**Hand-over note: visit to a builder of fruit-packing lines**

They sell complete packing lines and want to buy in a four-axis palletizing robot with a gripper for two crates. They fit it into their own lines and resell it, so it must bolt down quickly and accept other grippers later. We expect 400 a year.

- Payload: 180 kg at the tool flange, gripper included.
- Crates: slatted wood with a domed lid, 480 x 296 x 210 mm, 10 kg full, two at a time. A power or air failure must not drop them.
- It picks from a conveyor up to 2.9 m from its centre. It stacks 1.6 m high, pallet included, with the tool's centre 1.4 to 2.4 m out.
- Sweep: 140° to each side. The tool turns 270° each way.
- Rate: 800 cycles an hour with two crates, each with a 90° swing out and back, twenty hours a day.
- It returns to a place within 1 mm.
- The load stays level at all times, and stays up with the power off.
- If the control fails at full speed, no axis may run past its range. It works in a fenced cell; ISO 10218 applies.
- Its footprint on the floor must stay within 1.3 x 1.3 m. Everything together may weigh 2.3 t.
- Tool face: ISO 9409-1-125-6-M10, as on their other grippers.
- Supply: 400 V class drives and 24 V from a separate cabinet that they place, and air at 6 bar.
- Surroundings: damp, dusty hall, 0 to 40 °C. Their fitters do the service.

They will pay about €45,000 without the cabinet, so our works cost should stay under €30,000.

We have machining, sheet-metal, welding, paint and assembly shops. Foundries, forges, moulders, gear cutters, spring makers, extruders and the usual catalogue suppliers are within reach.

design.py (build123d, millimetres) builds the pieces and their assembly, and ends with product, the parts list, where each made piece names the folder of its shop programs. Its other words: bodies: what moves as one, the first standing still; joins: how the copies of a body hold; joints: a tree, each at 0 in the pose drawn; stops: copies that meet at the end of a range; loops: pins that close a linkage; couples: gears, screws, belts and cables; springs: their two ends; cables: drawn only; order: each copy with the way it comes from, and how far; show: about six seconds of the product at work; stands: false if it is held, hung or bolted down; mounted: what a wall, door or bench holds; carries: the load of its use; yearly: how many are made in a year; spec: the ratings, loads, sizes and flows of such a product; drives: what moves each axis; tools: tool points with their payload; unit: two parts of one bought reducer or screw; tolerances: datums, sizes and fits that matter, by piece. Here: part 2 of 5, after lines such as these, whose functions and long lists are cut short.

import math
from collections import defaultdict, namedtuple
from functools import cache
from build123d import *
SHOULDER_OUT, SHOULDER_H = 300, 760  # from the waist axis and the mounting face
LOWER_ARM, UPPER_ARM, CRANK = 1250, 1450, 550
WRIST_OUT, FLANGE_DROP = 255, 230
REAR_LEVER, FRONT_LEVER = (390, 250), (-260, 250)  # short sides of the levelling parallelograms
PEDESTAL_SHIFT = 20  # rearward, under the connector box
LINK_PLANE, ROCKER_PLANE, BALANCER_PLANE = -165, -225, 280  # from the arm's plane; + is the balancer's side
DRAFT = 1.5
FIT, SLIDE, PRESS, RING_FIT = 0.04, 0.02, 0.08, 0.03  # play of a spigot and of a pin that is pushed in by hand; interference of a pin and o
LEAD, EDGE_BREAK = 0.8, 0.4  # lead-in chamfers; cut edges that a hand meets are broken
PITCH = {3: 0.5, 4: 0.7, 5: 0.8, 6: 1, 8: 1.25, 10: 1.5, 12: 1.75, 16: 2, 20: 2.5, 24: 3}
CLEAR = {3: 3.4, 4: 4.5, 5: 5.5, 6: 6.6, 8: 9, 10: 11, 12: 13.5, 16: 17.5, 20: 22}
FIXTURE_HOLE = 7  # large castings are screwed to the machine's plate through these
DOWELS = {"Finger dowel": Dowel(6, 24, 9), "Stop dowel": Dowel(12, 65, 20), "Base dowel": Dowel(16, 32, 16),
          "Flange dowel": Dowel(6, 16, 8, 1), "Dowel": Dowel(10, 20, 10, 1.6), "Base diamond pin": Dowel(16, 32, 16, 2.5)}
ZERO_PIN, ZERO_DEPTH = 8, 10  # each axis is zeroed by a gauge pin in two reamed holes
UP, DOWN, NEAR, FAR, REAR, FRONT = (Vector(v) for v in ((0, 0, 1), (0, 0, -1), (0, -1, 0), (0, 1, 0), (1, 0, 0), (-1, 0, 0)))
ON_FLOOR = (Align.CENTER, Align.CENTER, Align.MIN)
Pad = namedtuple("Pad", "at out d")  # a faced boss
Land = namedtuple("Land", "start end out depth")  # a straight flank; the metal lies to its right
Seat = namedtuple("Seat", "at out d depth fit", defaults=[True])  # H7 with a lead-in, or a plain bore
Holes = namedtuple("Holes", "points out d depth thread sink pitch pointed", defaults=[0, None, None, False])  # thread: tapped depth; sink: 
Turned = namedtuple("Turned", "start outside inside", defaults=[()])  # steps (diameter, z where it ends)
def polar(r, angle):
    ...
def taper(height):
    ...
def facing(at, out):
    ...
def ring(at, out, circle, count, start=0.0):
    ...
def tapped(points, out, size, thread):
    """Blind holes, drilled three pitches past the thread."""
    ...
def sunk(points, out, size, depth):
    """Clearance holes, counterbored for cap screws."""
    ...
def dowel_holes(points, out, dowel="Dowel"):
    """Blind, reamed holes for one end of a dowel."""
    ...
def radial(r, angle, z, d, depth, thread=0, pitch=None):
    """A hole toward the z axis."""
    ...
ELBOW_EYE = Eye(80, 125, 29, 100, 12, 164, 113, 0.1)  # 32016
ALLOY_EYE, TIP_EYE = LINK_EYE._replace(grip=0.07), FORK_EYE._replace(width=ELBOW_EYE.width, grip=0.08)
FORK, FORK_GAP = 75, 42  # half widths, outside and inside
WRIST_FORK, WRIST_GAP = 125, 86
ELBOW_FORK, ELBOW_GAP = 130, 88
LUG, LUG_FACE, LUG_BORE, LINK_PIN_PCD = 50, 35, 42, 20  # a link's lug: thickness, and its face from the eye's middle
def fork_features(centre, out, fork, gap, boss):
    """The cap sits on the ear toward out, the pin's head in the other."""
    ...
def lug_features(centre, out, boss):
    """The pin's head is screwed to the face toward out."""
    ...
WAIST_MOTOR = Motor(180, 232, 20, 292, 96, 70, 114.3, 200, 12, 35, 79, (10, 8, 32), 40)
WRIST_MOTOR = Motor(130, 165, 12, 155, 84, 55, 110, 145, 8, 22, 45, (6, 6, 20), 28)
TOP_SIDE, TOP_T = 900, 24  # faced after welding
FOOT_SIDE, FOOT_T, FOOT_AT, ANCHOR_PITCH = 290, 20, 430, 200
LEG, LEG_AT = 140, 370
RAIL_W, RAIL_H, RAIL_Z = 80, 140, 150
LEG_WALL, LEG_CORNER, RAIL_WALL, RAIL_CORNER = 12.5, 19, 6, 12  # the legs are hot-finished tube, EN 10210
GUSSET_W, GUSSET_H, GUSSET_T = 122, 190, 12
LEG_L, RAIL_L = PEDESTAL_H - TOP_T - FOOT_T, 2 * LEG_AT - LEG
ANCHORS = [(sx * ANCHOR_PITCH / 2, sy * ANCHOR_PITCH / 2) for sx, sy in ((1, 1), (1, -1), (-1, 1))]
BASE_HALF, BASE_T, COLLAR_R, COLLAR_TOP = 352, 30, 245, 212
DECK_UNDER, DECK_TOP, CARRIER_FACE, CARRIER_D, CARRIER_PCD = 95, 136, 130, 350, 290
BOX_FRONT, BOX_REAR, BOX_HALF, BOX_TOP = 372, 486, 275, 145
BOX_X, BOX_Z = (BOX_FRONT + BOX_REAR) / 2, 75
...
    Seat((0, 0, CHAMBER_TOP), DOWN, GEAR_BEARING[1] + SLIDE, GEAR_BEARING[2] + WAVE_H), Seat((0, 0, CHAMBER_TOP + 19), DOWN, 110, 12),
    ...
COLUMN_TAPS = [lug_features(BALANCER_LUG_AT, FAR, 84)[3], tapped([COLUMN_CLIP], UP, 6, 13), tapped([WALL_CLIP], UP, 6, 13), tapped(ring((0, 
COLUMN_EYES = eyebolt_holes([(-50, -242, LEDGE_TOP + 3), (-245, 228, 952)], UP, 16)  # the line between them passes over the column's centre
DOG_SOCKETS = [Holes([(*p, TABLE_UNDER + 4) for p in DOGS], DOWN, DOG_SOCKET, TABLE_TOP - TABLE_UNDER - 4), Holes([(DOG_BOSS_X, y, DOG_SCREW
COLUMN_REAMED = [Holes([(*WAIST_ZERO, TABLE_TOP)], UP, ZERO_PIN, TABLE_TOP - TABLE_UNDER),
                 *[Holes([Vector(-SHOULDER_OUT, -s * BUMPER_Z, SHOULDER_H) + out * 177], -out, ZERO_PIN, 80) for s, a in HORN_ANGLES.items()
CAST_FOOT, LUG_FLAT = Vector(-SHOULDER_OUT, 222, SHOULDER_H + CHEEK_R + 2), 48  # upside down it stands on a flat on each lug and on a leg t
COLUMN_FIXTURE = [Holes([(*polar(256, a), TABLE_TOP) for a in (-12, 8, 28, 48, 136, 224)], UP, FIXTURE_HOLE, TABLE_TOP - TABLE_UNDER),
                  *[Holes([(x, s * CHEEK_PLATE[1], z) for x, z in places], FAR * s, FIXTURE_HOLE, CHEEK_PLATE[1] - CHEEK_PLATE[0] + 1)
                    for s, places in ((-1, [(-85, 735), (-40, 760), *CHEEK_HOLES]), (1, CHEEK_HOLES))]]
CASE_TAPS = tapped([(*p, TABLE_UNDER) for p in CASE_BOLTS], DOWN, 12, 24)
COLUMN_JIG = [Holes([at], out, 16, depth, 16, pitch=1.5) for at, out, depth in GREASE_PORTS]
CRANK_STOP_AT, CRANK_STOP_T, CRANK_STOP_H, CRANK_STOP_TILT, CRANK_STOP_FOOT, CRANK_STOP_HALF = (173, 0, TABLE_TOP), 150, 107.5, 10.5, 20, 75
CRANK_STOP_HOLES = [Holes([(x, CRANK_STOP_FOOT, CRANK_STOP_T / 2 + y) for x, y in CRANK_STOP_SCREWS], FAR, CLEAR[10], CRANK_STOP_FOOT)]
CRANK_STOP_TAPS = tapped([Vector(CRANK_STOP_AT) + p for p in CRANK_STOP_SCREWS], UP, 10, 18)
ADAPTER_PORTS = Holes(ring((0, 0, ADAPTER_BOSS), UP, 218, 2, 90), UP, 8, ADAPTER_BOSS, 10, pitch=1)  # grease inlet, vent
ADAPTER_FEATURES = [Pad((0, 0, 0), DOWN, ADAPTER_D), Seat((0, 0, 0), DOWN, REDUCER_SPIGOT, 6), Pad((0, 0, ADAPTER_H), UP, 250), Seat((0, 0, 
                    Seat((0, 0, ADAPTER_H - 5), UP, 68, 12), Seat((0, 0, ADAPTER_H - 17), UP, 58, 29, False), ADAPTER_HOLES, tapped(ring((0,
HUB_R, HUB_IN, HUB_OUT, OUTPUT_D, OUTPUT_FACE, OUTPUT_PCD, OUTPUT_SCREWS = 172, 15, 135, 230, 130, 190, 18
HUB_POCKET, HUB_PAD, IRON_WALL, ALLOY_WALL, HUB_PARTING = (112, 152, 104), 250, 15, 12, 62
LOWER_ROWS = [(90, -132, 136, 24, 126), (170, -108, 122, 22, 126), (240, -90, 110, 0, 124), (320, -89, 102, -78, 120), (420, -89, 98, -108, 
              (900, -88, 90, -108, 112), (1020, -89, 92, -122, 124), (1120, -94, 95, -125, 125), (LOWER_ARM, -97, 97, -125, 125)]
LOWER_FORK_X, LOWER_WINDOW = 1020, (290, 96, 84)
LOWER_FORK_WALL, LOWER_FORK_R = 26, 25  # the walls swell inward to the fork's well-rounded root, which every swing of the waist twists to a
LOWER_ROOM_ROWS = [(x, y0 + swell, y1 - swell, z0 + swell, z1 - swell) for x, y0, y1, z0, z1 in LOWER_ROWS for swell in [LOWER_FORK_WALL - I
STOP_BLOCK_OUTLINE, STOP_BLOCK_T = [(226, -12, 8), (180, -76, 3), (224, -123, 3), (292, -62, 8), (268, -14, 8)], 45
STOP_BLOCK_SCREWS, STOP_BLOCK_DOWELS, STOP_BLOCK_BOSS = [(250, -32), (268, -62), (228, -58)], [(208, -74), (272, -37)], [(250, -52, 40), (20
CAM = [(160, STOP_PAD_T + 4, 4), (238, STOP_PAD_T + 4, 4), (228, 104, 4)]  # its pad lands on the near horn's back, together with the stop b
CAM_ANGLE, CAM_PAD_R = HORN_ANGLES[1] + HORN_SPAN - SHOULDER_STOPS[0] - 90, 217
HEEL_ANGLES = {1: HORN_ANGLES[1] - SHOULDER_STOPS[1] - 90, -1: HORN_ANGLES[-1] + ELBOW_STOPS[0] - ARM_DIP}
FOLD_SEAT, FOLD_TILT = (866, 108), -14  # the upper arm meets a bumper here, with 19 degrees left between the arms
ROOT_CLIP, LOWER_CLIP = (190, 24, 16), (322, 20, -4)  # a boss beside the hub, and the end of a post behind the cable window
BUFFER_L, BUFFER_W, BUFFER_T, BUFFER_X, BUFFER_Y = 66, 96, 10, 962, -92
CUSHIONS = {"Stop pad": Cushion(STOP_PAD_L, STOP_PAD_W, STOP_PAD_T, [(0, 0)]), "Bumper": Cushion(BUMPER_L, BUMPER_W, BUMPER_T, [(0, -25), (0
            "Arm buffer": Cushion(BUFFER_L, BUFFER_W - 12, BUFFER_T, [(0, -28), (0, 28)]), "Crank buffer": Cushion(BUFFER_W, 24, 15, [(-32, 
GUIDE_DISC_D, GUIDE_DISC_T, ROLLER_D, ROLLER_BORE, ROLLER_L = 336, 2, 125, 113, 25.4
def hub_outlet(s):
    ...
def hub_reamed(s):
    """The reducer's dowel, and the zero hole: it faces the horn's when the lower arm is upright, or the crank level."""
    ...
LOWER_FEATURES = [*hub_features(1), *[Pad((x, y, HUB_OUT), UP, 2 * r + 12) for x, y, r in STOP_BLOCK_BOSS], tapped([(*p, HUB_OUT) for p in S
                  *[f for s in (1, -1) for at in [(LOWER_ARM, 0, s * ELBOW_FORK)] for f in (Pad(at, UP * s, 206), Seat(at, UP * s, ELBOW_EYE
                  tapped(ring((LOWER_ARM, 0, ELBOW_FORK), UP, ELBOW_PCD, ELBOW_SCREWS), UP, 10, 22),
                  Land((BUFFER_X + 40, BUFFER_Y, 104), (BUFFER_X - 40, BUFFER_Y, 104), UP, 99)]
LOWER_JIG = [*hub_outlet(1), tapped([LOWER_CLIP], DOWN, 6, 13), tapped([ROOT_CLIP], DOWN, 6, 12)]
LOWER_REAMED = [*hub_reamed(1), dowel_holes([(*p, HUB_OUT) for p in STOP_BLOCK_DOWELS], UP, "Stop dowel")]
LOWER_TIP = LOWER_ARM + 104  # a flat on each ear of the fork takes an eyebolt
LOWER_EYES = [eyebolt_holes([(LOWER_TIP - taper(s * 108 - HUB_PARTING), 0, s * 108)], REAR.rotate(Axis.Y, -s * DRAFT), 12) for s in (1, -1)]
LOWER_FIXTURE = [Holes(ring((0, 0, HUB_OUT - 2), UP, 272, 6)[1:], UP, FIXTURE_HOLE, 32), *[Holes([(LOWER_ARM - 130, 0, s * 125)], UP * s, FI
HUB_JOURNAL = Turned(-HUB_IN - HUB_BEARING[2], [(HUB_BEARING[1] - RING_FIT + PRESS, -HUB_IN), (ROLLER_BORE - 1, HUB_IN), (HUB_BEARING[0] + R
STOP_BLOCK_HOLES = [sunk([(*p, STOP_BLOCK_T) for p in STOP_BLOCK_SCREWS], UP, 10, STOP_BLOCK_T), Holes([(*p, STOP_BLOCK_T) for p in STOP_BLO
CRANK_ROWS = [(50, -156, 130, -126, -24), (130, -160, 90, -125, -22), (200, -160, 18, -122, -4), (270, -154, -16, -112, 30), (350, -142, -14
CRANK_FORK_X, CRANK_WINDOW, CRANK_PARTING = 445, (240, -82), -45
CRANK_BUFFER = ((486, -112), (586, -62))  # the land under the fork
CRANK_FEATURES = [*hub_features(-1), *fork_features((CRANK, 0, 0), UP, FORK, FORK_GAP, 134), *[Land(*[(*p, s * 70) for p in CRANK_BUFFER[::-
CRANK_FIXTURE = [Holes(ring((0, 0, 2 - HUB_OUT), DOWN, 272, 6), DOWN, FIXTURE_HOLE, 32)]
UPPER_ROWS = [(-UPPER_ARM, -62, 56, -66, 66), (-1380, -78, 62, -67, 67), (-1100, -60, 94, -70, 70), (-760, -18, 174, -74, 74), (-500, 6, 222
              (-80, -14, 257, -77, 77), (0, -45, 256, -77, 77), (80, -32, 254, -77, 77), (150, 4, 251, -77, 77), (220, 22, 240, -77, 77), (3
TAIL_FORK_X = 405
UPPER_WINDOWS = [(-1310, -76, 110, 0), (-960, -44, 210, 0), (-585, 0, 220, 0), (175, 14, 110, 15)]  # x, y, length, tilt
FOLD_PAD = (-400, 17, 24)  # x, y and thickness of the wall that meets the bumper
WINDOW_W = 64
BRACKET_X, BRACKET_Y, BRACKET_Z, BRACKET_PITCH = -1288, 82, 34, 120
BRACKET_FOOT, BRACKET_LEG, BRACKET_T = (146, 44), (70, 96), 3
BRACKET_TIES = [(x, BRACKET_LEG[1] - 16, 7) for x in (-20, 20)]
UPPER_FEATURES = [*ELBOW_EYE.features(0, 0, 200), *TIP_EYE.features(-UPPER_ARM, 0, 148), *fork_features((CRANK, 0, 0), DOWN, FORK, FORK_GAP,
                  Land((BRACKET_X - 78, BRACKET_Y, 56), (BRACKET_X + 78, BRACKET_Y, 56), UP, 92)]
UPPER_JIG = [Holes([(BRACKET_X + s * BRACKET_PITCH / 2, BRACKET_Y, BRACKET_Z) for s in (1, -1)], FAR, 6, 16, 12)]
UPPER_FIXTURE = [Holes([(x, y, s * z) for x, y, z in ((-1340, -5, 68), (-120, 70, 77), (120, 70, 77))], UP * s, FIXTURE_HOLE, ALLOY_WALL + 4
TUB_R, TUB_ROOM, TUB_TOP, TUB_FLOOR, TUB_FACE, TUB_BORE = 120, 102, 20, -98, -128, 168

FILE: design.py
WRIST_WINDOW = [(-262, -68, 8), (-88, -68, 8), (-88, -24, 8), (-262, -24, 8)]
WRIST_MAST, WRIST_STAY = [(-262, 20, 31), (*FRONT_LEVER, 33)], [(-45, 35, 15), (-250, 240, 16)]
WRIST_BOW = [(-364, -4, 5, 16, 44), (-364, 4, 70, 22, 38), (-350, 44, 140, 26, 34), (-322, 92, 200, 32, 32), (-290, 104, 246, 22, 30)]  # x, y, z, section
WRIST_CASE_D, WRIST_CASE_FLANGE, WRIST_PCD, WRIST_SCREWS, WRIST_ADAPTER_T, WRIST_CASE_T = 160, 208, 190, 16, 22, 14
WRIST_OUTPUT_D, WRIST_OUTPUT_FACE, WRIST_OUTPUT_SCREWS = 124, -56, (100, 12, 15)  # circle, count, first angle
WRIST_FEATURES = [*fork_features((0, 0, 0), NEAR, WRIST_FORK, WRIST_GAP, 126), *lug_features((FRONT_LEVER[0], -LINK_PLANE - LUG_FACE - LUG / 2, FRONT_LEVER[1]), NEAR, 90),
                  Pad((-WRIST_OUT, 0, TUB_FACE), DOWN, 218), Seat((-WRIST_OUT, 0, TUB_FACE), DOWN, TUB_BORE, TUB_FLOOR - TUB_FACE + 1),
                  tapped(ring((-WRIST_OUT, 0, TUB_FACE), DOWN, WRIST_PCD, WRIST_SCREWS), DOWN, 8, 18)]
WRIST_FIXTURE = [Holes([(-141, y, TUB_FACE + 4) for y in (-70, -40, 40, 70)], DOWN, FIXTURE_HOLE, TUB_FLOOR - TUB_FACE),
                 *[Holes([(x, s * (WRIST_FORK - 4), z) for x, z in [(-55, -105), (-105, -105), (-262, 130)][:3 if s > 0 else 2]], FAR * s, FIXTURE_HOLE, WRIST_FORK - WRIST_GAP - 4) for s in (1, -1)]]
WRIST_EAR = [(-WRIST_OUT - 160, 0, 13), (-WRIST_OUT - 112, 0, 18)]  # for the clip that ends the loop of hose
WRIST_CLIP_TAP = Holes([(WRIST_EAR[0][0], 0, TUB_FACE + 4)], DOWN, 6, 16, 16)
WRIST_ADAPTER_H, TUB_PLAY = 56, 0.2  # the adapter alone lines up motor and reducer
WRIST_ADAPTER = Turned(0, [(214, WRIST_ADAPTER_T), (TUB_BORE - TUB_PLAY, WRIST_ADAPTER_H)], [(WRIST_CASE_D, 14), (44, 40), (52, WRIST_ADAPTER_H - 5), (WRIST_MOTOR.spigot, WRIST_ADAPTER_H)])
WRIST_ADAPTER_HOLES = [Holes(ring((0, 0, WRIST_ADAPTER_T), UP, WRIST_PCD, WRIST_SCREWS), UP, CLEAR[8], WRIST_ADAPTER_T), tapped(ring((0, 0, WRIST_ADAPTER_H), UP, WRIST_MOTOR.pcd, 4, 45), UP, 8, 17)]
WRIST_INLET = radial(107, 90 + 180 / WRIST_SCREWS, 10, 8, 30, 10, 1)  # for grease
WRIST_PASSAGE, FLANGE_DOWEL = (56, 60), polar(52, 240)  # grease crosses the reducer at this radius and angle, and leaves by the flange's rim
FLANGE_T = FLANGE_DROP + TUB_FACE - WRIST_ADAPTER_T + WRIST_OUTPUT_FACE
# A finger, dowelled to a flat on the adapter, reaches down past the reducer and leads the gauge pin into the flange's rim
WRIST_ZERO, FLANGE_ZERO_Z, FINGER_R, FINGER_W, FINGER_T = 90 + 540 / WRIST_SCREWS, 8, 104.5, 40, 15
FINGER_SEAT = facing((*polar(FINGER_R, WRIST_ZERO), WRIST_ADAPTER_T / 2), polar(1, WRIST_ZERO))
FINGER_DROP = WRIST_ADAPTER_T / 2 - WRIST_OUTPUT_FACE + FLANGE_T - FLANGE_ZERO_Z
FINGER_DOWELS = [(s * 9.5, 0) for s in (1, -1)]
FINGER_HOLES = [Holes([(0, 0, FINGER_T)], UP, CLEAR[6], FINGER_T)]
FINGER_REAMED = [Holes([(*p, FINGER_T) for p in FINGER_DOWELS], UP, DOWELS["Finger dowel"].d, FINGER_T), Holes([(0, -FINGER_DROP, FINGER_T)], UP, ZERO_PIN, FINGER_T)]
FINGER_LAND = Land(*[FINGER_SEAT.from_local_coords((x, WRIST_ADAPTER_T / 2)) for x in (30, -30)], UP, WRIST_ADAPTER_T + 0.5)
FINGER_TAP = tapped([FINGER_SEAT.origin], FINGER_SEAT.z_dir, 6, 17)
WRIST_ADAPTER_REAMED = [dowel_holes([FINGER_SEAT.from_local_coords(p) for p in FINGER_DOWELS], FINGER_SEAT.z_dir, "Finger dowel")]
TOOL_PCD = 125  # ISO 9409-1-125-6-M10: pilot 80 H7, dowel 10 H7
TOOL_FLANGE = Turned(0, [(160, 16), (148, FLANGE_T + 4)], [(80, 8), (0, FLANGE_T), (WRIST_OUTPUT_D, FLANGE_T + 4)])
TOOL_FLANGE_HOLES = [sunk(ring((0, 0, 0), DOWN, *WRIST_OUTPUT_SCREWS), DOWN, 8, FLANGE_T), Holes(ring((0, 0, 0), DOWN, TOOL_PCD, 6, 30), DOWN, 10, 19, 16)]
TOOL_FLANGE_REAMED = [dowel_holes([(TOOL_PCD / 2, 0, 0)], DOWN), dowel_holes([(*FLANGE_DOWEL, FLANGE_T)], UP, "Flange dowel"), radial(80, WRIST_ZERO, FLANGE_ZERO_Z, ZERO_PIN, ZERO_DEPTH)]
FLANGE_OUTLET = [radial(79.8, WRIST_PASSAGE[1], 8, 8, 25, 10, 1), Holes([(*polar(*WRIST_PASSAGE), FLANGE_T)], UP, 5, FLANGE_T - 8)]

# ---------------------------------------------------------------- gripper; the origin is the tool face
POST_L, POST_FLANGE, MOUNT_L, MOUNT_W, MOUNT_T = 126, 14, 250, 200, 12
POST = Turned(-POST_L, [(150, POST_FLANGE - POST_L), (76, -POST_FLANGE), (150, 0), (80 - FIT, 6)], [(50, 6)])
POST_HOLES = [Holes(ring((0, 0, 0), UP, TOOL_PCD, 6, 30), UP, CLEAR[10], POST_FLANGE), Holes(ring((0, 0, -POST_L), DOWN, TOOL_PCD, 6), DOWN, 10, POST_FLANGE, POST_FLANGE),
              dowel_holes([(TOOL_PCD / 2, 0, 0)], UP), Holes(ring((0, 0, -POST_L), DOWN, TOOL_PCD, 6, 30), DOWN, 16, POST_FLANGE)]  # the last admit the driver
PROFILE_W, PROFILE_H, PROFILE_CORE, SLOT_W, SLOT_LIP = 30, 60, 6.8, 8.2, 2.2  # 30 x 60, slot 8
CROSS_L, BEAM_L, BEAM_PITCH, CLAMP_Y = 720, 770, 220, 150
TIE_L, TIE_X, TOP_TIE_Y = BEAM_PITCH - PROFILE_W, BEAM_L / 2 - 20, CROSS_L / 2 - 20
CROSS_Z = -POST_L - MOUNT_T - PROFILE_H / 2
BEAM_Z = CROSS_Z - PROFILE_H
BEAM_UNDER = BEAM_Z - PROFILE_H / 2
BEAM_YS = [c * CLAMP_Y + s * BEAM_PITCH / 2 for c in (-1, 1) for s in (-1, 1)]
MOUNT_SCREWS = [(s * BEAM_PITCH / 2, y) for s in (1, -1) for y in (-80, 80)]
CRATE_L, CRATE_W, CRATE_H, CRATE_X, CRATE_Z = 480, 296, 210, -80, -642
# Both plates are flat and lined with rubber. At 6 bar they squeeze with 630 N and, at a friction of 0.5, hold six times the crate's weight
LINING_SIZE, LINING_T, LINING_SQUEEZE, LINING_Z = (260, 150), 2, 0.2, -515
JAW_X, BACK_X = (CRATE_X + s * (CRATE_L / 2 + LINING_T - LINING_SQUEEZE) for s in (1, -1))
JAW_W, JAW_T, JAW_FOOT, JAW_SHOULDER, JAW_NECK = 274, 4, -612, -385, 92
JAW_SLOTS = [(-66, -599, 74, 6), (66, -599, 74, 6), (0, -367, 36, 10), (0, -413, 36, 10)]  # y, z, length, width
GUIDE_L, GUIDE_H, GUIDE_PITCH, CARRIAGE_HOLES = 160, 28, 60, 26  # size 15 profile rail
CARRIER_L, CARRIER_W, CARRIER_T, BACK_SCREWS = 254, 70, 10, (-18, 14)
KNEE_T, KNEE_H, KNEE_Y, KNEE_TOP_HOLES, KNEE_SIDE_HOLES = 12, 130, 78, (20, 52), (-95, -118)
JAW_TOP, BACK_TOP = BEAM_UNDER - GUIDE_H - CARRIER_T, BEAM_UNDER - CARRIER_T
CYLINDER_Z, CYLINDER_X, CYLINDER_SCREWS, CYLINDER_STROKE = -330, JAW_X - 35, 38, 80  # ISO 15552, bore 40
JAW_TRAVEL = CYLINDER_STROKE - 5  # the rest squeezes the crate; open, the gripper lifts straight off it
HANGER_T, HANGER_W, HANGER_LEG, HANGER_FILLET = 5, 56, 70, 7  # one at each end of the cylinder, so that it cannot tilt
VALVE_X = TIE_X - 45
JUNCTION_AT, JUNCTION_SIZE, JUNCTION_PORTS = (220, BEAM_YS[2], BEAM_Z + PROFILE_H / 2), (110, 30, 20), (-39, -13, 13, 39)
AIR_BLOCK_AT, AIR_PORTS, AIR_PORT_Z = (330, BEAM_YS[1], BEAM_Z + PROFILE_H / 2), (-22, 0, 22), 48
MOUNT_Z, MOUNT_CLIP = -POST_L, (112, 0)


# ================================================================ shapes that several pieces share
def band(circles, inset=0.0, z=0.0):
    """The outline of lines and arcs that is tangent to each circle in turn."""
    rounds = [(Vector(x, y, z), r - inset) for x, y, r in circles]
    ways = []
    for (a, ra), (b, rb) in zip(rounds, rounds[1:] + rounds[:1]):
        ways.append(math.atan2((b - a).Y, (b - a).X) - math.acos((ra - rb) / (b - a).length))
    on = lambda k, way: rounds[k][0] + Vector(math.cos(way), math.sin(way)) * rounds[k][1]
    edges = []
    for k, (_, r) in enumerate(rounds):
        turn = (ways[k] - ways[k - 1]) % math.tau - (math.tau if r < 0 else 0)
        edges.append(Edge.make_three_point_arc(on(k, ways[k - 1]), on(k, ways[k - 1] + turn / 2), on(k, ways[k])))
        edges.append(Edge.make_line(on(k, ways[k]), on((k + 1) % len(rounds), ways[k])))
    return Wire(edges)


def box_outline(x0, x1, y0, y1, r):
    return [(x0 + r, y0 + r, r), (x1 - r, y0 + r, r), (x1 - r, y1 - r, r), (x0 + r, y1 - r, r)]


def rounded_ends(solid, ends, edge):
    rim = [e for e in solid.edges() if any(abs(e.start_point().Z - z) + abs((e @ 0.5).Z - z) < 1e-4 for z in ends)]
    return solid.fillet(edge, rim) if edge else solid


def slab(circles, z0, z1, parting, edge=0.0):
    """A cast plate, drafted both ways from its parting, with rounded rims."""
    solid = Solid.make_loft([band(circles, taper(z - parting), z) for z in sorted({z0, parting, z1})], ruled=True)
    return rounded_ends(solid, {z0, z1} - {parting}, edge)


def boss(x, y, r, z0, z1, parting, edge=0.0):
    """A round cast boss, drafted both ways from its parting."""
    outline = [(0, 0, z0), *[(r - taper(z - parting), 0, z) for z in sorted({z0, parting, z1})], (0, 0, z1)]
    return Pos(x, y) * Rot(0, 0, 97) * rounded_ends(Solid.revolve(Face(Wire.make_polygon(outline)), 360, Axis.Z), {z0, z1} - {parting}, edge)


def land(circles, z0, z1, parting, at, out, rough):
    """A cast block with one flank milled square."""
    block = slab(circles, z0, z1, parting)
    return block if rough else block.split(facing(at, -out))


def even(rows, step=50):
    """Rows at even steps, on curves that pass through the given ones and never overshoot them."""
    rates = [[(v - u) / (b[0] - a[0]) for u, v in zip(a, b)] for a, b in zip(rows, rows[1:])]
    slopes = [rates[0], *([2 * p * q / (p + q) if p * q > 0 else 0 for p, q in zip(a, b)] for a, b in zip(rates, rates[1:])), rates[-1]]
    count = max(round((rows[-1][0] - rows[0][0]) / step), 8)
    for i in range(count + 1):
        x = rows[0][0] + (rows[-1][0] - rows[0][0]) * i / count
        k = max(j for j in range(len(rows) - 1) if rows[j][0] <= x)
        h = rows[k + 1][0] - rows[k][0]
        t = (x - rows[k][0]) / h
        yield [(1 + 2 * t) * (1 - t) ** 2 * a + t * (1 - t) ** 2 * h * p + t * t * (3 - 2 * t) * b + t * t * (t - 1) * h * q for a, b, p, q in zip(rows[k], rows[k + 1], slopes[k], slopes[k + 1])]


def limb(rows, corner, parting, wall=0.0, end=math.inf):
    """A smooth box section with round corners, drafted from its parting; with wall, the room inside it."""
    sections = []
    for x, y0, y1, z0, z1 in (row for row in even(rows) if row[0] <= end):
        low, high, crown = z0 + corner, z1 - corner, corner + 4
        left, right = y0 + corner, y1 - corner
        circles = [(left + taper(low - parting), low, corner), (right - taper(low - parting), low, corner), (y1 - crown, parting, crown),
                   (right - taper(high - parting), high, corner), (left + taper(high - parting), high, corner), (y0 + crown, parting, crown)]
        sections.append(Plane.YZ.offset(x) * band(circles, wall))
    return Solid.make_loft(sections, ruled=wall > 0)


def step_points(start, steps, inside=False):
    """(radius, z) along turned steps, with a lead-in on every outer corner."""
    points, sign, beyond = [], -1 if inside else 1, math.inf if inside else 0
    for k, (d, end) in enumerate(steps):
        before, after = steps[k - 1][0] if k else beyond, steps[k + 1][0] if k + 1 < len(steps) else beyond
        r, edge = d / 2, d / 2 - sign * LEAD
        points += [(edge, start), (r, start + LEAD)] if d > 21 and sign * (d - before) > 3 else [(r, start)]
        points += [(r, end - LEAD), (edge, end)] if d > 21 and sign * (d - after) > 3 else [(r, end)]
        start = end
    return points


def half_section(points):
    return Face(Wire.make_polygon([(r, 0, z) for r, z in points]))


def turn(piece):
    """Revolves the steps of a turned piece in the part being built."""
    end = piece.outside[-1][1]
    revolve(half_section([(0, piece.start), *step_points(piece.start, piece.outside), (0, end)]), Axis.Z)
    bore(piece.start, piece.inside)


def bore(start, steps):
    run = []
    for point in [*step_points(start, steps, True), (0, 0)]:
        if point[0] > 0:
            run.append(point)
        elif run:
            revolve(half_section([(0, run[0][1]), *run, (0, run[-1][1])]), Axis.Z, mode=Mode.SUBTRACT)
            run = []


def machine(features):
    """Cuts seats and holes out of the part being built. Pads and lands are drawn at their finished size."""
    for f in features:
        if isinstance(f, Seat):
            r, places, point = f.d / 2, [f.at], 0
            wall = ([(r + LEAD, 0), (r, -LEAD)] if f.fit else [(r, 0)]) + [(r, -f.depth)]
        elif isinstance(f, Holes):
            r, places = f.d / 2, f.points
            wall = [(f.sink[0] / 2, 2), (f.sink[0] / 2, -f.sink[1]), (r, -f.sink[1])] if f.sink else [(r, 2)]
            if 0 < f.thread < f.depth:
                core = r - (f.pitch or PITCH[f.d]) / 2
                wall += [(r, -f.thread), (core, -f.thread), (core, -f.depth)]
            else:
                wall += [(r, -f.depth)]
            point = 0.6 * wall[-1][0] if f.pointed else 0
        else:
            continue
        tool = Solid.revolve(half_section([(0, wall[0][1]), *wall, (0, -f.depth - point)]), 360, Axis.Z)
        add([facing(p, f.out) * tool for p in places], mode=Mode.SUBTRACT)


def rod(at, out, d, length):
    return Solid.make_cylinder(d / 2, length, facing(at, out))


def gear_outline(teeth):
    """Involute teeth of 20 degrees, the first on +x."""
    pitch_r, pressure = MODULE * teeth / 2, math.radians(20)
    base_r, root_r, tip_r = pitch_r * math.cos(pressure), pitch_r - 1.25 * MODULE, pitch_r + MODULE
    involute = lambda a: math.tan(a) - a
    half = lambda r: math.degrees((math.pi * MODULE / 2 - BACKLASH) / (2 * pitch_r) + involute(pressure) - involute(math.acos(min(base_r / r, 1))))
    radii = [root_r, *(pitch_r + MODULE * f for f in (-0.8, -0.35, 0.1, 0.55)), tip_r]
    flanks = [(r, -half(r)) for r in radii] + [(r, half(r)) for r in radii[::-1]]
    return Face(Wire.make_polygon([polar(r, 360 * k / teeth + a) for k in range(teeth) for r, a in flanks]))


# ================================================================ pedestal
def make_pedestal_top():
    with BuildPart() as top:
        with BuildSketch():
            RectangleRounded(TOP_SIDE, TOP_SIDE, 6)
            with Locations((-PEDESTAL_SHIFT, 0)):
                RectangleRounded(*HATCH.window, 60, mode=Mode.SUBTRACT)
        extrude(amount=TOP_T)
        machine(TOP_HOLES + TOP_REAMED)
    return top.part


def make_foot():
    with BuildPart() as foot:
        with BuildSketch():
            RectangleRounded(FOOT_SIDE, FOOT_SIDE, 12)
            with Locations(*ANCHORS, (LEG_AT - FOOT_AT, LEG_AT - FOOT_AT)):  # the last one vents the leg
                Circle(12, mode=Mode.SUBTRACT)
        extrude(amount=FOOT_T)
    return foot.part


def box_tube(w, h, wall, corner, length):
    with BuildPart() as tube:
        with BuildSketch():
            RectangleRounded(w, h, corner)
            RectangleRounded(w - 2 * wall, h - 2 * wall, corner - wall, mode=Mode.SUBTRACT)
        extrude(amount=length)
    return tube.part


def make_leg():
    return box_tube(LEG, LEG, LEG_WALL, LEG_CORNER, LEG_L)


RAIL_VENT = [Holes([(0, -RAIL_H / 2, RAIL_L / 2)], NEAR, 6, RAIL_WALL + 1)]


def make_pedestal_rail():
    with BuildPart() as rail:
        add(box_tube(RAIL_W, RAIL_H, RAIL_WALL, RAIL_CORNER, RAIL_L))
        machine(RAIL_VENT)
    return rail.part


def make_gusset():
    with BuildPart() as gusset:
        with BuildSketch():
            Polygon((12, 0), (GUSSET_W, 0), (GUSSET_W, 12), (12, GUSSET_H), (0, GUSSET_H), (0, 12), align=None)
        extrude(amount=GUSSET_T)
    return gusset.part


# ================================================================ base
def base_body(stock=0.0, hollow=True):
    corners = [(x * a, y * b, 110) for x, y, pairs in ((1, 1, 1), (-1, 1, -1), (-1, -1, 1), (1, -1, -1)) for a, b in ((BASE_HALF - 110, 180), (180, BASE_HALF - 110))[::pairs]]
    with BuildPart() as body:
        add(slab(corners, -stock, BASE_T, 0, 0))
        add(slab(box_outline(100, BOX_REAR - 4, -BOX_HALF - 22, BOX_HALF + 22, 16), SKIRT_LIFT, 14, SKIRT_LIFT))
        add([slab(box_outline(x - 45, x + 45, -BASE_HALF - 8, -300, 8), SKIRT_LIFT, 18, SKIRT_LIFT) for x in (-190, 190)])
        add(boss(0, 0, 276, 10, DRUM_TOP, 10, 14))
        add(boss(0, 0, COLLAR_R + 2, 130, COLLAR_TOP + stock, 130))
        lugs = slab(box_outline(-LUG_HALF, LUG_HALF, -LUG_END - 3, LUG_END + 3, 9), SKIRT_LIFT, LUG_TOP, SKIRT_LIFT, 5)
        add(lugs & Box(4 * LUG_HALF, 2 * LUG_END, 4 * LUG_TOP, mode=Mode.PRIVATE))
        add(slab(box_outline(-32, 32, -253, 253, 8), 120, 200, 120, 3))
        add(slab(box_outline(200, 251, -45, 45, 8), 120, COLLAR_TOP - 4, 120, 3))
        add(slab(box_outline(150, BOX_FRONT + 20, -182, 182, 20), 5, BOX_TOP - 4, 5, 10))
        with Locations((BOX_X, 0, SKIRT_LIFT)):
            box = Box(BOX_REAR - BOX_FRONT, 2 * BOX_HALF, BOX_TOP - SKIRT_LIFT, align=ON_FLOOR, mode=Mode.PRIVATE)
        add(box.fillet(5, box.edges().filter_by_position(Axis.Z, 10, BOX_TOP + 1)))
        add(slab(box_outline(STOP_BAR_X - EAR_L / 2, STOP_BAR_X + EAR_L / 2, -EAR_HALF, EAR_HALF, 8), BOX_TOP - 12, EAR_TOP, BOX_TOP - 12))
        for seat in COVER_SEATS if stock else ():
            (w, h), face = seat.size, Plane(seat.at, seat.along, seat.out)
            add(face * slab(box_outline(-w / 2, w / 2, -h / 2, h / 2, 6), -2, stock, -2))
        add(boss(0, 0, 226, DECK_TOP, COLLAR_TOP + 5, COLLAR_TOP + 5, 6), mode=Mode.SUBTRACT)
        add(boss(*polar(DOG_R, DOG_FLUTE), DOG_D / 2 + 3.5, TABLE_UNDER - DOG_L, DRUM_TOP + 4, DRUM_TOP + 4), mode=Mode.SUBTRACT)
        if hollow:
            add(base_rooms(), mode=Mode.SUBTRACT)
    return body.part


def base_rooms():
    """Under the deck, in the side lugs, along the cable way and in the connector box, round the clips' posts"""
    pockets = [((-48, 48, 28 - BASE_HALF, BASE_HALF - 28, 14), 82, 8), ((150, BOX_X, -160, 160, 20), DECK_UNDER - 2, 10), ((262, BOX_X + 5, -156, 156, 20), BOX_TOP - 19, 10),
               ((BOX_FRONT + 14, BOX_REAR - 16, 16 - BOX_HALF, BOX_HALF - 16, 14), BOX_TOP - 14, 6)]
    posts = [boss(*at, 11, 0, BOX_POST_TOP, 0) for _, at, _ in BOX_CLIPS.values()]
    return [boss(0, 0, 250, -10, DECK_UNDER, -10, 12), *[slab(box_outline(*box), BOX_FLOOR, top, BOX_FLOOR, edge) - posts for box, top, edge in pockets]]


def base_windows():
    rear = Plane.YZ * slab(box_outline(-PLATE_WINDOW[0] / 2, PLATE_WINDOW[0] / 2, BOX_Z - PLATE_WINDOW[1] / 2, BOX_Z + PLATE_WINDOW[1] / 2, 10), BOX_REAR - 34, BOX_REAR + 5, BOX_REAR + 5)
    return [rear, *[face * slab(box_outline(-w / 2, w / 2, -h / 2, h / 2, 6), -38, 5, 5) for cover, faces in COVERS.values() for w, h in [cover.window] for face in faces]]

def make_base():
    with BuildPart() as base:
        add(base_body())
        add(base_windows(), mode=Mode.SUBTRACT)
        with Locations((sum(STOP_BAR_ENDS) / 2, 0, STOP_BAR_Z)):
            Box(STOP_BAR_ENDS[1] - STOP_BAR_ENDS[0], NOTCH_W, COLLAR_TOP - STOP_BAR_Z, align=ON_FLOOR, mode=Mode.SUBTRACT)
        machine(BASE_FEATURES + BASE_JIG + BASE_REAMED + BASE_OUTLET + DECK_DRAINS + TUBE_TAPS)
        machine([DECK_PLUGS, SPARE_ENTRY, BASE_EYE_TAPS, EARTH_TAP, BASE_KNOCK_OUTS, *BOX_CLIP_TAPS.values()])
    return base.part


def housing_screws(connector, x=0, z=4):
    return [(x + a * connector.screws[0] / 2, b * connector.screws[1] / 2, z) for a in (-1, 1) for b in (-1, 1)]


TUBE_TAPS = [tapped(ring((0, 0, TUBE_SEAT), DOWN, TUBE_PCD, 4, 45), DOWN, 6, 15)]
PLATE_TAPS = [Holes([p for connector, x in CONNECTORS.values() for p in housing_screws(connector, x, PLATE_T)], UP, 4, PLATE_T, PLATE_T), Holes([(*AIR_INLET, PLATE_T)], UP, AIR_INLET_D, PLATE_T, PLATE_T, pitch=1)]
STANDOFF_HOLES = [Holes([(*p, COVER_T) for p in BOARD_HOLES], UP, STANDOFF_D, COVER_T)]


def make_connector_plate():
    with BuildPart() as plate:
        with BuildSketch():
            RectangleRounded(PLATE_W, PLATE_H, 6)
            with Locations(*PLATE_SCREWS):
                Circle(CLEAR[6] / 2, mode=Mode.SUBTRACT)
            for connector, x in CONNECTORS.values():
                with Locations((x, 0)):
                    RectangleRounded(*connector.cutout, 3, mode=Mode.SUBTRACT)
        extrude(amount=PLATE_T)
        machine(PLATE_TAPS)
    return plate.part


def make_plate_gasket():
    with BuildPart() as gasket:
        with BuildSketch():
            RectangleRounded(PLATE_W, PLATE_H, 6)
            RectangleRounded(PLATE_WINDOW[0], PLATE_WINDOW[1] + 8, 10, mode=Mode.SUBTRACT)
            with Locations(*PLATE_SCREWS):
                Circle(CLEAR[6] / 2, mode=Mode.SUBTRACT)
        extrude(amount=GASKET_T + 0.5)  # squeezed by a quarter
    return gasket.part


def sheet_cover(cover, holes=()):
    with BuildPart() as sheet:
        with BuildSketch():
            RectangleRounded(*cover.size, 6)
            with Locations(*cover.screws):
                Circle(CLEAR[5] / 2, mode=Mode.SUBTRACT)
        extrude(amount=COVER_T)
        machine(holes)
    return sheet.part


def make_side_cover():
    return sheet_cover(SIDE_COVER)


def make_battery_cover():
    return sheet_cover(SIDE_COVER, STANDOFF_HOLES)


def make_lug_cover():
    return sheet_cover(LUG_COVER)


def make_box_lid():
    return sheet_cover(BOX_LID)


def make_hatch():
    return sheet_cover(HATCH)


def cover_gasket(cover):
    with BuildPart() as gasket:
        with BuildSketch():
            RectangleRounded(*cover.size, 6)
            RectangleRounded(*cover.window, 6, mode=Mode.SUBTRACT)
            with Locations(*cover.screws):
                Circle(CLEAR[5] / 2, mode=Mode.SUBTRACT)
        extrude(amount=FOAM_T)
    return gasket.part


def make_side_gasket():
    return cover_gasket(SIDE_COVER)


def make_lug_gasket():
    return cover_gasket(LUG_COVER)


def make_lid_gasket():
    return cover_gasket(BOX_LID)


def make_hatch_gasket():
    return cover_gasket(HATCH)


def make_battery_board():
    with BuildPart() as board:
        with BuildSketch():
            Rectangle(BOARD_W, BOARD_H)
            with Locations(*BOARD_HOLES):
                Circle(1.6, mode=Mode.SUBTRACT)
            with Locations(*HOLDER_HOLES):
                Circle(2, mode=Mode.SUBTRACT)
        extrude(amount=BOARD_T)
    return board.part


STOP_BAR_HOLES = [sunk([(STOP_BAR_X, 0, STOP_BAR_T / 2)], UP, 12, STOP_BAR_T)]


def make_waist_stop():
    (tip, tail), half = STOP_BAR_ENDS, STOP_BAR_T / 2
    slant = half * math.tan(math.radians(STOP_BAR_BEVEL))
    with BuildPart() as stop:
        with BuildSketch(Plane.XZ):
            Polygon((tip, -half), (tail + slant, -half), (tail - slant, half), (tip, half), align=None)
        extrude(amount=STOP_BAR_W / 2, both=True)
        machine(STOP_BAR_HOLES)
    return stop.part


def make_waist_dog():
    with BuildPart() as dog:
        with BuildSketch():
            Circle(DOG_D / 2)
        extrude(amount=-DOG_L)
        machine(DOG_HOLES)
    return dog.part


def turned_piece(steps, holes=()):
    with BuildPart() as piece:
        turn(steps)
        machine(holes)
    return piece.part


def make_cable_tube():
    with BuildPart() as tube:
        turn(CABLE_TUBE)
        revolve(half_section(sleeve(TUBE_D + 2, *TUBE_GROOVE)), Axis.Z, mode=Mode.SUBTRACT)
        machine(CABLE_TUBE_HOLES)
    return tube.part


def make_tube_bush():
    bore_d = TUBE_BUSH.inside[0][0]
    with BuildPart() as bush:
        turn(TUBE_BUSH._replace(inside=()))
        Hole(bore_d / 2)
        mouths = bush.edges().filter_by(GeomType.CIRCLE).group_by(SortBy.RADIUS)[0].sort_by(Axis.Z)
        fillet(mouths[-1], TUBE_MOUTH_R)
        chamfer(bush.edges().group_by(Axis.Z)[0].sort_by(SortBy.RADIUS)[0], LEAD)
    return bush.part


# ================================================================ waist and column
def make_centre_gear():
    with BuildPart() as gear:
        extrude(gear_outline(GEAR_TEETH), GEAR_T)
        machine(GEAR_FEATURES + GEAR_HOLES)
    return gear.part


def make_waist_pinion():
    with BuildPart() as pinion:
        turn(PINION)
        extrude(Face(Wire.make_circle(MODULE * PINION_TEETH)) - gear_outline(PINION_TEETH), PINION_FACE, mode=Mode.SUBTRACT)
        with Locations((KEYWAY_TOP / 2, 0, PINION_L - KEYWAY_L)):
            Box(KEYWAY_TOP, WAIST_MOTOR.key[0], KEYWAY_L, align=ON_FLOOR, mode=Mode.SUBTRACT)
        d, start, end = KEYWAY_RELIEF
        add(rod((0, 0, start), UP, d, end - start), mode=Mode.SUBTRACT)
    return pinion.part


def horn_frame(s):
    return Pos(-SHOULDER_OUT, 0, SHOULDER_H) * Plane.XZ.location * Rot(0, 0, HORN_ANGLES[s])


def wall_haunch(parting):
    (foot, top), r = (Vector(x, z) for x, z, _ in FRONT_WALL), FRONT_WALL[1][2]
    rise, start = (top - foot).normalized(), CHEEK_PLATE[0] + 1 - HAUNCH_R
    low = top - rise * HAUNCH_R / 2
    with BuildPart() as haunch:
        revolve(Face(band([(low.X, low.Y, r), FRONT_WALL[1]], z=start)), Axis(top + rise * (HAUNCH_R + r) + UP * start, UP.cross(rise)), HAUNCH_ANGLE)
        split(bisect_by=Plane.XY.offset(parting), keep=Keep.BOTTOM)
    return haunch.part


def column_body(stock=0.0):
    side, (inner, outer), (mx, my) = Plane.XZ, CHEEK_PLATE, WAIST_MOTOR_AT
    parting = inner + 12
    with BuildPart() as body:
        add(slab([(0, 0, TABLE_R), (mx, my, 100)], TABLE_UNDER + 4, TABLE_TOP, TABLE_TOP - 20, 8))
        add(boss(0, 0, CASE_D / 2 + 2, TABLE_UNDER - stock, TABLE_UNDER + 20, TABLE_UNDER + 20))
        add(boss(0, 0, GLAND_D / 2 + 1, TABLE_TOP - 4, GLAND_Z, TABLE_TOP - 4))
        add(boss(mx, my, 68, TABLE_TOP - 10, WAIST_MOTOR_Z - 10, TABLE_TOP - 10))
        add(slab(box_outline(mx - 93, mx + 93, my - 93, my + 93, 20), WAIST_MOTOR_Z - 24, WAIST_MOTOR_Z + stock, WAIST_MOTOR_Z - 24))
        add(side * Solid.extrude(Face(band(box_outline(-290, -8, 340, TABLE_TOP - 2, 6), z=-parting)), (0, 0, 2 * parting)))
        add(side * slab(APRON, -150, 150, 0, 5))
        add(side * Solid.extrude(Face(band(FRONT_WALL, z=-parting)), (0, 0, 2 * parting)))
        add(side * slab(NEAR_CHEEK, inner, outer, parting, 8))
        add(side * wall_haunch(parting))
        add(side * slab(FAR_CHEEK, -outer, -inner, -parting, 8))
        add(side * boss(-SHOULDER_OUT, SHOULDER_H, CHEEK_R, CHEEK_IN, CHEEK_OUT + stock, parting))
        add(side * boss(-SHOULDER_OUT, SHOULDER_H, CHEEK_R, -CHEEK_OUT - stock, -CHEEK_IN, -parting))
        for outline, at, behind in ((BALANCER_LUG, BALANCER_LUG_AT, 0), (REAR_BRACKET, REAR_LUG_AT, stock)):
            add(side * slab(outline, -at.Y - 21, -at.Y + 21, -at.Y, 4))
            add(side * boss(at.X, at.Z, 41, -at.Y - LUG / 2 - behind, -at.Y + LUG / 2 + stock, -at.Y))
            add(rod(at + UP * 38, UP, 22, LUG_FLAT - 38))
        add(side * slab(BRACKET_RIB, ROCKER_PLANE, ROCKER_PLANE + 31, ROCKER_PLANE, 4))
        add(side * Solid.extrude(Face(band(box_outline(LEDGE_X - 32, LEDGE_X + 32, LEDGE_Z - 52, LEDGE_Z, 4), z=LEDGE_IN - 4)), (0, 0, parting - LEDGE_IN)))
        for s in HORN_ANGLES:
            add(horn_frame(s) * Solid.extrude(Face(band(HORN, z=s * HORN_IN)), (0, 0, s * (parting - HORN_IN))))
        add(side * Solid.extrude(Face(band(DOG_BOSS, z=-DOG_BOSS_HALF)), (0, 0, 2 * DOG_BOSS_HALF)))
        add([rod((*p, TABLE_TOP), UP, DOG_D + 7, 80) for p in DOGS], mode=Mode.SUBTRACT)
        add([rod(WALL_CLIP, DOWN, 20, 16), *[rod(p, DOWN, 36, 24) for p in COLUMN_EYES.points]])
        add(boss(*COLUMN_CLIP[:2], 18, TABLE_TOP - 10, COLUMN_CLIP[2], TABLE_TOP - 10))
        add(rod(CAST_FOOT + DOWN * 8, UP, 18, 8 + (BALANCER_PIN[1] + LUG_FLAT - CAST_FOOT.Z if stock else 0)))
        for at, out, _ in GREASE_PORTS:
            add(facing(at, out) * slab(box_outline(-22, 22, -22, 22, 6), -25, 0, -25, 3))
        add(column_rooms(), mode=Mode.SUBTRACT)
    return body.part


def column_rooms():
    """The gear chamber with its gallery, the pinion's well with a collar for its bearing, and the two cable windows."""
    x, z, w, h = CABLE_WINDOW
    window = box_outline(x - w / 2, x + w / 2, z - h / 2, z + h / 2, 8)
    collar = rod(PINION_SEAT.at, DOWN, 120, PINION_SEAT.depth - 1) - rod(PINION_SEAT.at, DOWN, PINION_BEARING[1] - 6, PINION_SEAT.depth)
    gallery = [band([(0, 0, TABLE_R - 22), (*WAIST_MOTOR_AT, 76)], inset, z) for inset, z in ((6, GALLERY_FLOOR), (0, (GALLERY_FLOOR + CHAMBER_TOP) / 2), (6, CHAMBER_TOP))]
    return [boss(0, 0, 207, TABLE_UNDER - 10, CHAMBER_TOP - 8, TABLE_UNDER - 10), boss(*WAIST_MOTOR_AT, 55, GEAR_Z - 7, WAIST_MOTOR_Z + 10, WAIST_MOTOR_Z + 10) - collar,
            Solid.make_loft(gallery, ruled=True),
            Plane.XZ * slab(window, CHEEK_IN, CHEEK_OUT + 5, CHEEK_OUT + 5), Plane.XZ * slab(window, -CHEEK_OUT - 5, -CHEEK_IN, -CHEEK_OUT - 5)]


def column_bores(stock):
    """The bores as they are cast."""
    seat = lambda out: rod(Vector(-SHOULDER_OUT, 0, SHOULDER_H) + out * (REDUCER_SEAT + stock), out, REDUCER_FLANGE - 2 * stock, 50)
    return [rod((-SHOULDER_OUT, -300, SHOULDER_H), FAR, REDUCER_D - 2 * stock, 600), seat(NEAR), seat(FAR),
            *[rod((0, 0, TABLE_UNDER), UP, d - 2 * stock, CHAMBER_TOP + top - stock - TABLE_UNDER) for d, top in ((GEAR_BEARING[1], 19), (110, 31), (96, 60))]]


def make_column():
    with BuildPart() as column:
        add(column_body())
        machine(COLUMN_FEATURES + COLUMN_FIXTURE + [CASE_TAPS, CRANK_STOP_TAPS, COLUMN_EYES] + COLUMN_JIG + COLUMN_TAPS + COLUMN_REAMED + DOG_SOCKETS + cushion_taps("Column"))
    return column.part


def adapter_body(stock=0.0):
    with BuildPart() as body:
        add(boss(0, 0, ADAPTER_D / 2, -stock, ADAPTER_T, 12))
        fillet(body.edges().group_by(Axis.Z)[-1], 4)
        add(boss(0, 0, 128, 14, ADAPTER_BOSS, 14, 5))
        add(slab(box_outline(-93, 93, -93, 93, 26), 14, ADAPTER_H + stock, 14))
        add(boss(0, 0, 118.5, -10, ADAPTER_ROOM, -10, 3), mode=Mode.SUBTRACT)  # grease room
    return body.part


def make_motor_adapter():
    with BuildPart() as adapter:
        add(adapter_body())
        machine([*ADAPTER_FEATURES, ADAPTER_PORTS])
    return adapter.part


def make_crank_stop():
    rise = BUMPER_W / 2 * math.tan(math.radians(CRANK_STOP_TILT))
    foot = [(CRANK_STOP_HALF, 0), (CRANK_STOP_HALF, CRANK_STOP_FOOT), (BUMPER_W / 2, CRANK_STOP_FOOT)]
    with BuildPart() as stop:
        with BuildSketch() as outline:
            Polygon(*foot, (BUMPER_W / 2, CRANK_STOP_H + rise), (-BUMPER_W / 2, CRANK_STOP_H - rise), *[(-x, y) for x, y in foot[::-1]], align=None)
            fillet(outline.vertices(), 3)
        extrude(amount=CRANK_STOP_T)
        machine(CRANK_STOP_HOLES + cushion_taps("Crank stop"))
    return stop.part


def make_waist_gland():
    return turned_piece(GLAND, GLAND_HOLES)


def grommet(outline, holes, slit=1):
    """Each line is pushed in through its slit, and gripped once the grommet sits in its window. holes: x, y, diameter, way of the slit."""
    with BuildPart() as piece:
        with BuildSketch():
            add(outline)
            for x, y, d, angle in holes:
                with Locations(Pos(x, y) * Rot(0, 0, angle)):
                    Circle(d / 2, mode=Mode.SUBTRACT)
                    Rectangle(60, slit, align=(Align.MIN, Align.CENTER), mode=Mode.SUBTRACT)
        extrude(amount=GROMMET_T)
    return piece.part


def make_waist_grommet():
    return grommet(Circle((GLAND_BORE + GROMMET_GRIP) / 2), [(*polar(BUNDLE_R, a), d - 0.5, a) for a, d in BUNDLE.items()], 0.3)


def make_cheek_grommet():
    _, z, w, h = CABLE_WINDOW
    return grommet(RectangleRounded(w + GROMMET_GRIP, h + GROMMET_GRIP, 9), [(0, level - z, d, 0) for d, level in CHEEK_LINES.items()])


def make_arm_grommet():
    return grommet(SlotOverall(UPPER_WINDOWS[0][2] + 2 * GROMMET_GRIP, WINDOW_W + 2 * GROMMET_GRIP), [(x, z, d, 180 * (x < 0)) for d, (x, z) in ARM_LINES.items()])


def cushion_seats(host):
    """The urethane blocks on a piece, each with its place."""
    on_flank, across = Rot(90, 0, 0), Rot(0, 0, 90)
    return {
        "Lower arm": [("Arm buffer", Pos(BUFFER_X, BUFFER_Y, 53) * on_flank),
                      ("Stop pad", Rot(0, 0, CAM_ANGLE) * Pos(CAM_PAD_R, STOP_PAD_T, HUB_PARTING) * Rot(90 - DRAFT, 0, 0) * Pos(0, 29) * across),
                      ("Bumper", Pos(*FOLD_SEAT, HUB_PARTING) * Rot(0, 0, FOLD_TILT) * Rot(-90 - DRAFT, 0, 0) * Pos(0, HUB_PARTING))],
        "Crank": [("Crank buffer", crank_land(z).location) for z in (55, -55)],
        "Column": [("Stop pad", Pos(LEDGE_X, 3 - LEDGE_IN - STOP_PAD_W / 2, LEDGE_Z)), *[("Bumper", horn_frame(s) * Pos(BUMPER_R, BUMPER_T, s * BUMPER_Z) * on_flank) for s in HORN_ANGLES]],
        "Crank stop": [("Bumper", Pos(0, CRANK_STOP_H, z) * Rot(0, 0, CRANK_STOP_TILT + 180) * on_flank * across) for z in (BUMPER_L / 2, CRANK_STOP_T - BUMPER_L / 2)],
    }[host]


def cushion_taps(host):
    return [tapped([(at * Pos(*p)).position for p in CUSHIONS[name].screws], Plane(at).z_dir, 6, 15) for name, at in cushion_seats(host)]


def cushion_holes(name):
    thick, screws = CUSHIONS[name][2:]
    return Holes([(*p, thick) for p in screws], UP, CLEAR[6], thick, sink=(12, thick - min(0.3 * thick, 6)))


def cushion(name):
    with BuildPart() as block:
        Box(*CUSHIONS[name][:3], align=ON_FLOOR)
        machine([cushion_holes(name)])
    return block.part


def make_stop_pad():
    return cushion("Stop pad")


def make_bumper():
    return cushion("Bumper")


def make_arm_buffer():
    return cushion("Arm buffer")


def make_crank_buffer():
    return cushion("Crank buffer")


# ================================================================ arms and links
def hub(s, parting, stock):
    """The drum that is bolted to a shoulder reducer, with the heel that ends its travel; s is its side."""
    span = lambda a, b: sorted((s * a, s * b))
    return [boss(0, 0, HUB_R, *span(HUB_IN + 4, HUB_OUT - 2), s * parting, 4), boss(0, 0, HUB_PAD / 2, *span(120, HUB_OUT + stock), s * 120), boss(0, 0, HUB_POCKET[0] - 10, *span(HUB_IN - stock, 30), s * 30),
            Rot(0, 0, HEEL_ANGLES[s]) * slab(HEEL, *span(BUMPER_Z - BUMPER_W / 2, BUMPER_Z + BUMPER_W / 2), s * parting)]


def hub_rooms(s, parting=HUB_PARTING):
    small, large, floor = HUB_POCKET
    section = [(small + 2, -20), (large - 2, -20), (large, parting), (large - 2, floor), (small + 2, floor), (small, parting)]
    groove = Solid.revolve(half_section([(r, s * z) for r, z in section]), 360, Axis.Z)
    ribs = [Rot(0, 0, HEEL_ANGLES[s]) * slab(box_outline(70, large + 10, y - 8, y + 8, 4), *sorted((s * (HUB_IN + 4), s * HUB_OUT)), s * HUB_OUT) for y in (-4, -66)]  # behind the heel
    return [rounded_ends(groove, [s * floor], 8) - ribs, boss(0, 0, 68, *sorted((-20 * s, s * (HUB_OUT + 30))), s * parting)]


def outside_hub(room):
    return (room - rod((0, 0, -200), UP, 2 * HUB_R - 8, 400)).solids().sort_by(SortBy.VOLUME)[-1]


def fork_gap(x0, x1, half, root=16):
    return Plane.XZ * Solid.extrude(Face(band(box_outline(x0, x1, -half, half, root), z=-190)), (0, 0, 380))


def lower_arm_body(stock=0.0):
    with BuildPart() as body:
        add(limb(LOWER_ROWS, 26, HUB_PARTING))
        add(hub(1, HUB_PARTING, stock))
        add(boss(LOWER_ARM, 0, 102, -ELBOW_FORK - stock, ELBOW_FORK + stock, HUB_PARTING))
        add(slab(box_outline(LOWER_ARM + 80, LOWER_TIP, -24, 24, 8), 4 - ELBOW_FORK, ELBOW_FORK - 4, HUB_PARTING))
        add(boss(*ROOT_CLIP[:2], 11, ROOT_CLIP[2], HUB_PARTING, HUB_PARTING))
        add(slab(STOP_BLOCK_BOSS, HUB_PARTING, HUB_OUT + stock, HUB_PARTING))
        add(land(box_outline(BUFFER_X - 38, BUFFER_X + 38, BUFFER_Y - 3, -78, 4), 6, 100, HUB_PARTING, (0, BUFFER_Y), NEAR, stock))
        add(Rot(0, 0, CAM_ANGLE) * slab(CAM, HUB_PARTING, 120, HUB_PARTING))
        add(Pos(FOLD_SEAT) * Rot(0, 0, FOLD_TILT) * slab([(-39, -4, 4), (-33, -32, 4), (39, -14, 4), (39, -4, 4)], -BUMPER_W / 2 - 6, HUB_PARTING + 4, HUB_PARTING))
    return body.part


def lower_arm_rooms():
    x, length, width = LOWER_WINDOW
    post = boss(*LOWER_CLIP[:2], 12, LOWER_CLIP[2], 130, 130)
    return [outside_hub(limb(LOWER_ROOM_ROWS, 26, HUB_PARTING, IRON_WALL, LOWER_FORK_X + 40)) - post, fork_gap(LOWER_FORK_X, LOWER_ARM + 190, ELBOW_GAP, LOWER_FORK_R),
            slab(box_outline(x - 38, x + length - 38, -width / 2, width / 2, 30), -170, HUB_PARTING, HUB_PARTING) - post]

def make_lower_arm():
    with BuildPart() as arm:
        add(lower_arm_body())
        for room in lower_arm_rooms() + hub_rooms(1):
            add(room, mode=Mode.SUBTRACT)
        machine(LOWER_FEATURES + LOWER_FIXTURE + LOWER_JIG + LOWER_REAMED + LOWER_EYES + cushion_taps("Lower arm"))
    return arm.part


def make_stop_block():
    with BuildPart() as block:
        extrude(Face(band(STOP_BLOCK_OUTLINE)), STOP_BLOCK_T)
        machine(STOP_BLOCK_HOLES)
    return block.part


def make_hub_journal():
    return turned_piece(HUB_JOURNAL)


def make_harness_roller():
    return revolved(sleeve(ROLLER_D, ROLLER_BORE, 0, ROLLER_L))


def make_guide_disc():
    return revolved(sleeve(GUIDE_DISC_D, ROLLER_BORE, 0, GUIDE_DISC_T))


def crank_land(z=0):
    """The face under the crank's fork that carries its buffers."""
    a, b = (Vector(p) for p in CRANK_BUFFER)
    along = (b - a).normalized()
    return Plane((a + b) / 2 + UP * z, x_dir=along, z_dir=along.cross(UP))


def crank_body(stock=0.0):
    with BuildPart() as body:
        add(limb(CRANK_ROWS, 18, CRANK_PARTING))
        add(hub(-1, -CRANK_PARTING, stock))
        add(boss(CRANK, 0, 67, -FORK - stock, FORK + stock, CRANK_PARTING))
        add(Plane(crank_land().origin, x_dir=crank_land().x_dir, z_dir=UP) * land(box_outline(-54, 54, -4, 36, 6), -68, 68, CRANK_PARTING, (0, 0), NEAR, stock))
    return body.part


def crank_rooms():
    return [outside_hub(limb(CRANK_ROWS, 18, CRANK_PARTING, IRON_WALL, CRANK_FORK_X + 40)), fork_gap(CRANK_FORK_X, CRANK + 150, FORK_GAP), boss(*CRANK_WINDOW, 30, -170, CRANK_PARTING, CRANK_PARTING)]


def make_crank():
    with BuildPart() as crank:
        add(crank_body())
        for room in crank_rooms() + hub_rooms(-1, -CRANK_PARTING):
            add(room, mode=Mode.SUBTRACT)
        machine(CRANK_FEATURES + CRANK_FIXTURE + hub_outlet(-1) + hub_reamed(-1) + cushion_taps("Crank"))
    return crank.part


def upper_arm_body(stock=0.0):
    with BuildPart() as body:
        add(limb(UPPER_ROWS, 18, 0))
        for x, r, half in ((-UPPER_ARM, 73, TIP_EYE.width / 2), (0, 99, ELBOW_EYE.width / 2), (CRANK, 76, FORK)):
            add(boss(x, 0, r, -half - stock, half + stock, 0))
        add(land(box_outline(BRACKET_X - 76, BRACKET_X + 76, 54, BRACKET_Y + 3, 3), 0, 54, 0, (0, BRACKET_Y), FAR, stock))
    return body.part


def window_frame(window):
    """z points out of the upper arm."""
    x, y, _, tilt = window
    return Pos(x, y) * Rot(0, 0, tilt) * Plane.XZ.location


def window_slot(window, z0, z1, rim=0):
    return window_frame(window) * Solid.extrude(Face(band([(s * (window[2] - WINDOW_W) / 2, 0, WINDOW_W / 2 + rim) for s in (-1, 1)], z=z0)), (0, 0, z1 - z0))


def upper_arm_rooms():
    x, y, thick = FOLD_PAD
    room = limb(UPPER_ROWS, 18, 0, ALLOY_WALL, TAIL_FORK_X + 50) - rod((0, 0, -100), UP, 176, 200) - rod((-UPPER_ARM, 0, -100), UP, 124, 200)
    room -= slab(box_outline(x - 55, x + 55, y - thick, y + thick, 10), -100, 100, 0)
    return [room, fork_gap(TAIL_FORK_X, CRANK + 150, FORK_GAP), *[window_slot(w, -50, 80) for w in UPPER_WINDOWS]]


def make_upper_arm():
    with BuildPart() as arm:
        add(upper_arm_body())
        for room in upper_arm_rooms():
            add(room, mode=Mode.SUBTRACT)
        machine(UPPER_FEATURES + UPPER_JIG + UPPER_FIXTURE)
    return arm.part


def make_cable_bracket():
    (foot_l, foot_w), (leg_l, leg_h), t = BRACKET_FOOT, BRACKET_LEG, BRACKET_T
    with BuildPart() as bracket:
        with BuildSketch():
            Rectangle(foot_l, foot_w - 4 * t)
            with GridLocations(BRACKET_PITCH, 0, 2, 1):
                Circle(CLEAR[6] / 2, mode=Mode.SUBTRACT)
        extrude(amount=t)
        extrude(Plane.YZ * bent_section(0, foot_w / 2 + t, leg_h, t), leg_l / 2, both=True)
        add([rod((x, 0, z), FAR, d, foot_w) for x, z, d in BRACKET_TIES], mode=Mode.SUBTRACT)
    return bracket.part


def bent_section(start, outside, height, t):
    """A strip that runs along x from start and is bent up, inside radius 1.5 t."""
    inside, r = outside - t, 1.5 * t
    strip = Face(Wire.make_polygon([(start, 0), (outside, 0), (outside, height), (inside, height), (inside, t), (start, t)]))
    for corner, radius in (((outside, 0, 0), r + t), ((inside, t, 0), r)):
        strip = strip.fillet_2d(radius, [strip.vertices().sort_by_distance(corner)[0]])
    return strip


def link_outline(link):
    length, offset, knee, r = link.length, link.offset, link.knee, link.depth / 2
    end = min(r, link.eye_r - 8)
    s, hollow = math.copysign(1, offset), 40
    outer = [(knee, offset - s * 30, r + 30), (length - knee, offset - s * 30, r + 30)]
    inner = [(length - knee, offset - s * (r + hollow), -hollow), (knee, offset - s * (r + hollow), -hollow)]
    return [(0, 0, end), *outer, (length, 0, end), *inner][::-int(s)]
